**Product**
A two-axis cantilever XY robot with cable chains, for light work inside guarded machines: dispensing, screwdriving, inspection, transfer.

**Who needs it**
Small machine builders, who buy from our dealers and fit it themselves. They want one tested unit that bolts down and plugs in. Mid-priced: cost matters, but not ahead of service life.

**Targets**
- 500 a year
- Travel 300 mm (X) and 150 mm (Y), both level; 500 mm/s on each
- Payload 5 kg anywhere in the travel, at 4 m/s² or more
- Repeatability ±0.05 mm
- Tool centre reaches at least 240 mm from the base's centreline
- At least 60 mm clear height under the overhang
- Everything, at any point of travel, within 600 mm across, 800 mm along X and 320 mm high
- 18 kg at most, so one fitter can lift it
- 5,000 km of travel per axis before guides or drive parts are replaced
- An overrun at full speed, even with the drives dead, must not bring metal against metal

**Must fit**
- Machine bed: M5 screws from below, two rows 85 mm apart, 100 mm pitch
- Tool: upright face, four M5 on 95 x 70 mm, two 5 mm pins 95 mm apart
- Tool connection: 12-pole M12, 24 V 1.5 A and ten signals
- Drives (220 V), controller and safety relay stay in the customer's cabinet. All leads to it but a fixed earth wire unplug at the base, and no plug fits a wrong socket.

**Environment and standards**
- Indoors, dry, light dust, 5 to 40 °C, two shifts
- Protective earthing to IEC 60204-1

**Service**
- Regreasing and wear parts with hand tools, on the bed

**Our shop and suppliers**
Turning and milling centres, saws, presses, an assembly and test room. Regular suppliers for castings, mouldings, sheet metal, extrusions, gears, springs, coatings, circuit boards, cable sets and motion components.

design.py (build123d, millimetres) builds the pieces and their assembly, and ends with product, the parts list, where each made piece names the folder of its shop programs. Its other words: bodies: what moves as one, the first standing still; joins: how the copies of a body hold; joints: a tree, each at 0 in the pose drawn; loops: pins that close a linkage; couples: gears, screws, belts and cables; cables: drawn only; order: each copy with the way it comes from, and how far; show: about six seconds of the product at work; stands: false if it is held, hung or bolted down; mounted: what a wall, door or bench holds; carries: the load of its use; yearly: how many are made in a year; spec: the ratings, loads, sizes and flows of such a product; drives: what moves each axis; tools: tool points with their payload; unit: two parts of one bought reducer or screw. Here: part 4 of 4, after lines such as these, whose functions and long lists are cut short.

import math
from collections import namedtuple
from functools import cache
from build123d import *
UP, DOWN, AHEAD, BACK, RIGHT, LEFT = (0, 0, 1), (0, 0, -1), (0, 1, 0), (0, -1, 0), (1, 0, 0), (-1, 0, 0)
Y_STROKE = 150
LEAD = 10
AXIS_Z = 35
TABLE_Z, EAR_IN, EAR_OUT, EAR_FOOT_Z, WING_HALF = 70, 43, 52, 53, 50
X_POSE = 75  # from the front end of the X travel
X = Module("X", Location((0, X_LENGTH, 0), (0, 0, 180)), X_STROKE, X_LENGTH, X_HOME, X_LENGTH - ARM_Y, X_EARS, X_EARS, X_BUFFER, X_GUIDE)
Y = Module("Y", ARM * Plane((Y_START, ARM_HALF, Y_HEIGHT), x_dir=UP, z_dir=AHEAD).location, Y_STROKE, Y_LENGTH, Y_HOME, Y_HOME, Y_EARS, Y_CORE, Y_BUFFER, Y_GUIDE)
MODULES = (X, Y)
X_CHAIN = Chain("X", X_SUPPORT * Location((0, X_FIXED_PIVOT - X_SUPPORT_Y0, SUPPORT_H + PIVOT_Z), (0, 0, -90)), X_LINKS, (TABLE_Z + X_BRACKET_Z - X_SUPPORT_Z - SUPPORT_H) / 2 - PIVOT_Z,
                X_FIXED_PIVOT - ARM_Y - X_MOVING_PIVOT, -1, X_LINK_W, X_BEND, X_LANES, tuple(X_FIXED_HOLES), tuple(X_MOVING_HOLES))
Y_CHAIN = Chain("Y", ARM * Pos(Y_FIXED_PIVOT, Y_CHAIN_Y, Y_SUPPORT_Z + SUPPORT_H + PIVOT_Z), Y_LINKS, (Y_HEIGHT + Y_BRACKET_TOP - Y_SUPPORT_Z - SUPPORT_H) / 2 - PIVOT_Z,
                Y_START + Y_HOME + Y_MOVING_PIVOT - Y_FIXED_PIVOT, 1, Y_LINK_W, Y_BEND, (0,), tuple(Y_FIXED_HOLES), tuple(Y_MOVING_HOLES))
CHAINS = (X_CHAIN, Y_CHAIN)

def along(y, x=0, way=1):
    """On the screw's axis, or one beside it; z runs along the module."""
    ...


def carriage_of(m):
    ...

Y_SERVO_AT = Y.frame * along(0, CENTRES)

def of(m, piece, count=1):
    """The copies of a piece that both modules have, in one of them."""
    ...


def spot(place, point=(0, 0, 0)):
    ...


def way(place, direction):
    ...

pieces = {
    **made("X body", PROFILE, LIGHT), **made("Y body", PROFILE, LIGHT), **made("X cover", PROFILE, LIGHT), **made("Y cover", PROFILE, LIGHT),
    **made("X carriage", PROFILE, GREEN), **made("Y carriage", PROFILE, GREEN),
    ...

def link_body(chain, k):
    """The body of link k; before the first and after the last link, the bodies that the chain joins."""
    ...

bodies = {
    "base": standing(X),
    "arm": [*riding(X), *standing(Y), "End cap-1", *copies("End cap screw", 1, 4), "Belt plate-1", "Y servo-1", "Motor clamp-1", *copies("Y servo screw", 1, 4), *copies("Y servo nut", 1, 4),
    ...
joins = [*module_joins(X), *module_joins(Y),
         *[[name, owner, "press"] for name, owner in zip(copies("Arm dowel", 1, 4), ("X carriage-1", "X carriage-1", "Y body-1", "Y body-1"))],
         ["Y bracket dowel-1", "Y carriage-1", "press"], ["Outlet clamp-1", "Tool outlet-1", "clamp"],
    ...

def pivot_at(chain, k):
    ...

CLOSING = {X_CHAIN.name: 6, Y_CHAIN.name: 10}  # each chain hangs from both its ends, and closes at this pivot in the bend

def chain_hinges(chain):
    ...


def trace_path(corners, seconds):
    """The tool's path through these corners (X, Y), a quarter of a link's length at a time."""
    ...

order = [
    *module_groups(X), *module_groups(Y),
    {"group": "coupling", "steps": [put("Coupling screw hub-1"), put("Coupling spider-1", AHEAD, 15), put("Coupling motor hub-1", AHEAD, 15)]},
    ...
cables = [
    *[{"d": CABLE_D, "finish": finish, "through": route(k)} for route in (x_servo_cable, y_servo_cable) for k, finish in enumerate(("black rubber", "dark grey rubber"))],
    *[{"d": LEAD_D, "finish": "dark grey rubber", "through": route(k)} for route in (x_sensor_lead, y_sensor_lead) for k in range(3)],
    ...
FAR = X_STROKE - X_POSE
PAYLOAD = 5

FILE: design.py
product = {
    "name": "Two-axis cantilever XY robot with cable chains",
    "yearly": 500,
    "pieces": pieces,
    "bodies": bodies,
    "joins": joins,
    "joints": [
        {"name": "X", "type": "slide", "on": "base", "moves": "arm", "at": spot(carriage_of(X), (0, 0, AXIS_Z)), "axis": AHEAD, "range": [-X_POSE, FAR]},
        {"name": "Y", "type": "slide", "on": "arm", "moves": "tool", "at": spot(carriage_of(Y), (0, 0, AXIS_Z)), "axis": RIGHT, "range": [0, Y_STROKE]},
        {"name": "X screw", "type": "hinge", "on": "base", "moves": "X spindle", "at": spot(X.frame * along(0)), "axis": AHEAD},
        {"name": "Y screw", "type": "hinge", "on": "arm", "moves": "Y spindle", "at": spot(Y.frame * along(0)), "axis": RIGHT},
        {"name": "Y motor", "type": "hinge", "on": "arm", "moves": "Y rotor", "at": spot(Y_SERVO_AT), "axis": RIGHT},
        *chain_hinges(X_CHAIN), *chain_hinges(Y_CHAIN)],
    "loops": [{"between": [link_body(c, CLOSING[c.name] - 1), link_body(c, CLOSING[c.name])], "at": pivot_at(c, CLOSING[c.name]), "axis": way(c.frame, AHEAD)} for c in CHAINS],
    "couples": [*[{"follows": f"{m.name} screw", "drive": m.name, "ratio": -360 / LEAD, "between": [f"{m.name} ball screw-1", *of(m, "Ball nut")], "unit": True} for m in MODULES],
                {"follows": "Y motor", "drive": "Y screw", "between": ["Motor pulley-1", "Screw pulley-1"], "belt": "Belt-1"}],
    # Thrust: 0.64 and 0.32 N m (peak three times that) on a lead of 10 at an efficiency of 0.8; 3000 rpm. Level axes need no brake.
    "drives": [{"joint": "X", "by": ["X servo-1", "X servo shaft-1"], "rated": 320, "peak": 960, "speed": 500, "brake": False},
               {"joint": "Y", "by": ["Y servo-1", "Y servo shaft-1"], "rated": 160, "peak": 475, "speed": 500, "brake": False}],
    "tools": [{"on": "Y carriage-1", "at": spot(carriage_of(Y), (0, 0, TABLE_Z)), "payload_kg": PAYLOAD}],
    "carries": [{"on": ["Y carriage-1"], "newtons": round(9.81 * PAYLOAD)}],
    "cables": cables,
    "order": order,
    "show": trace_path([(0, 0), (-X_POSE, 0), (-X_POSE, Y_STROKE), (FAR, Y_STROKE), (FAR - Y_STROKE, 0), (0, 0)], 0.075),
    "stands": False,
    "mounted": ["X body-1"],  # by the twelve M5 threads in its base
    "spec": {"grams": 14000, "size": [475, None, 283], "volts": 220},
}
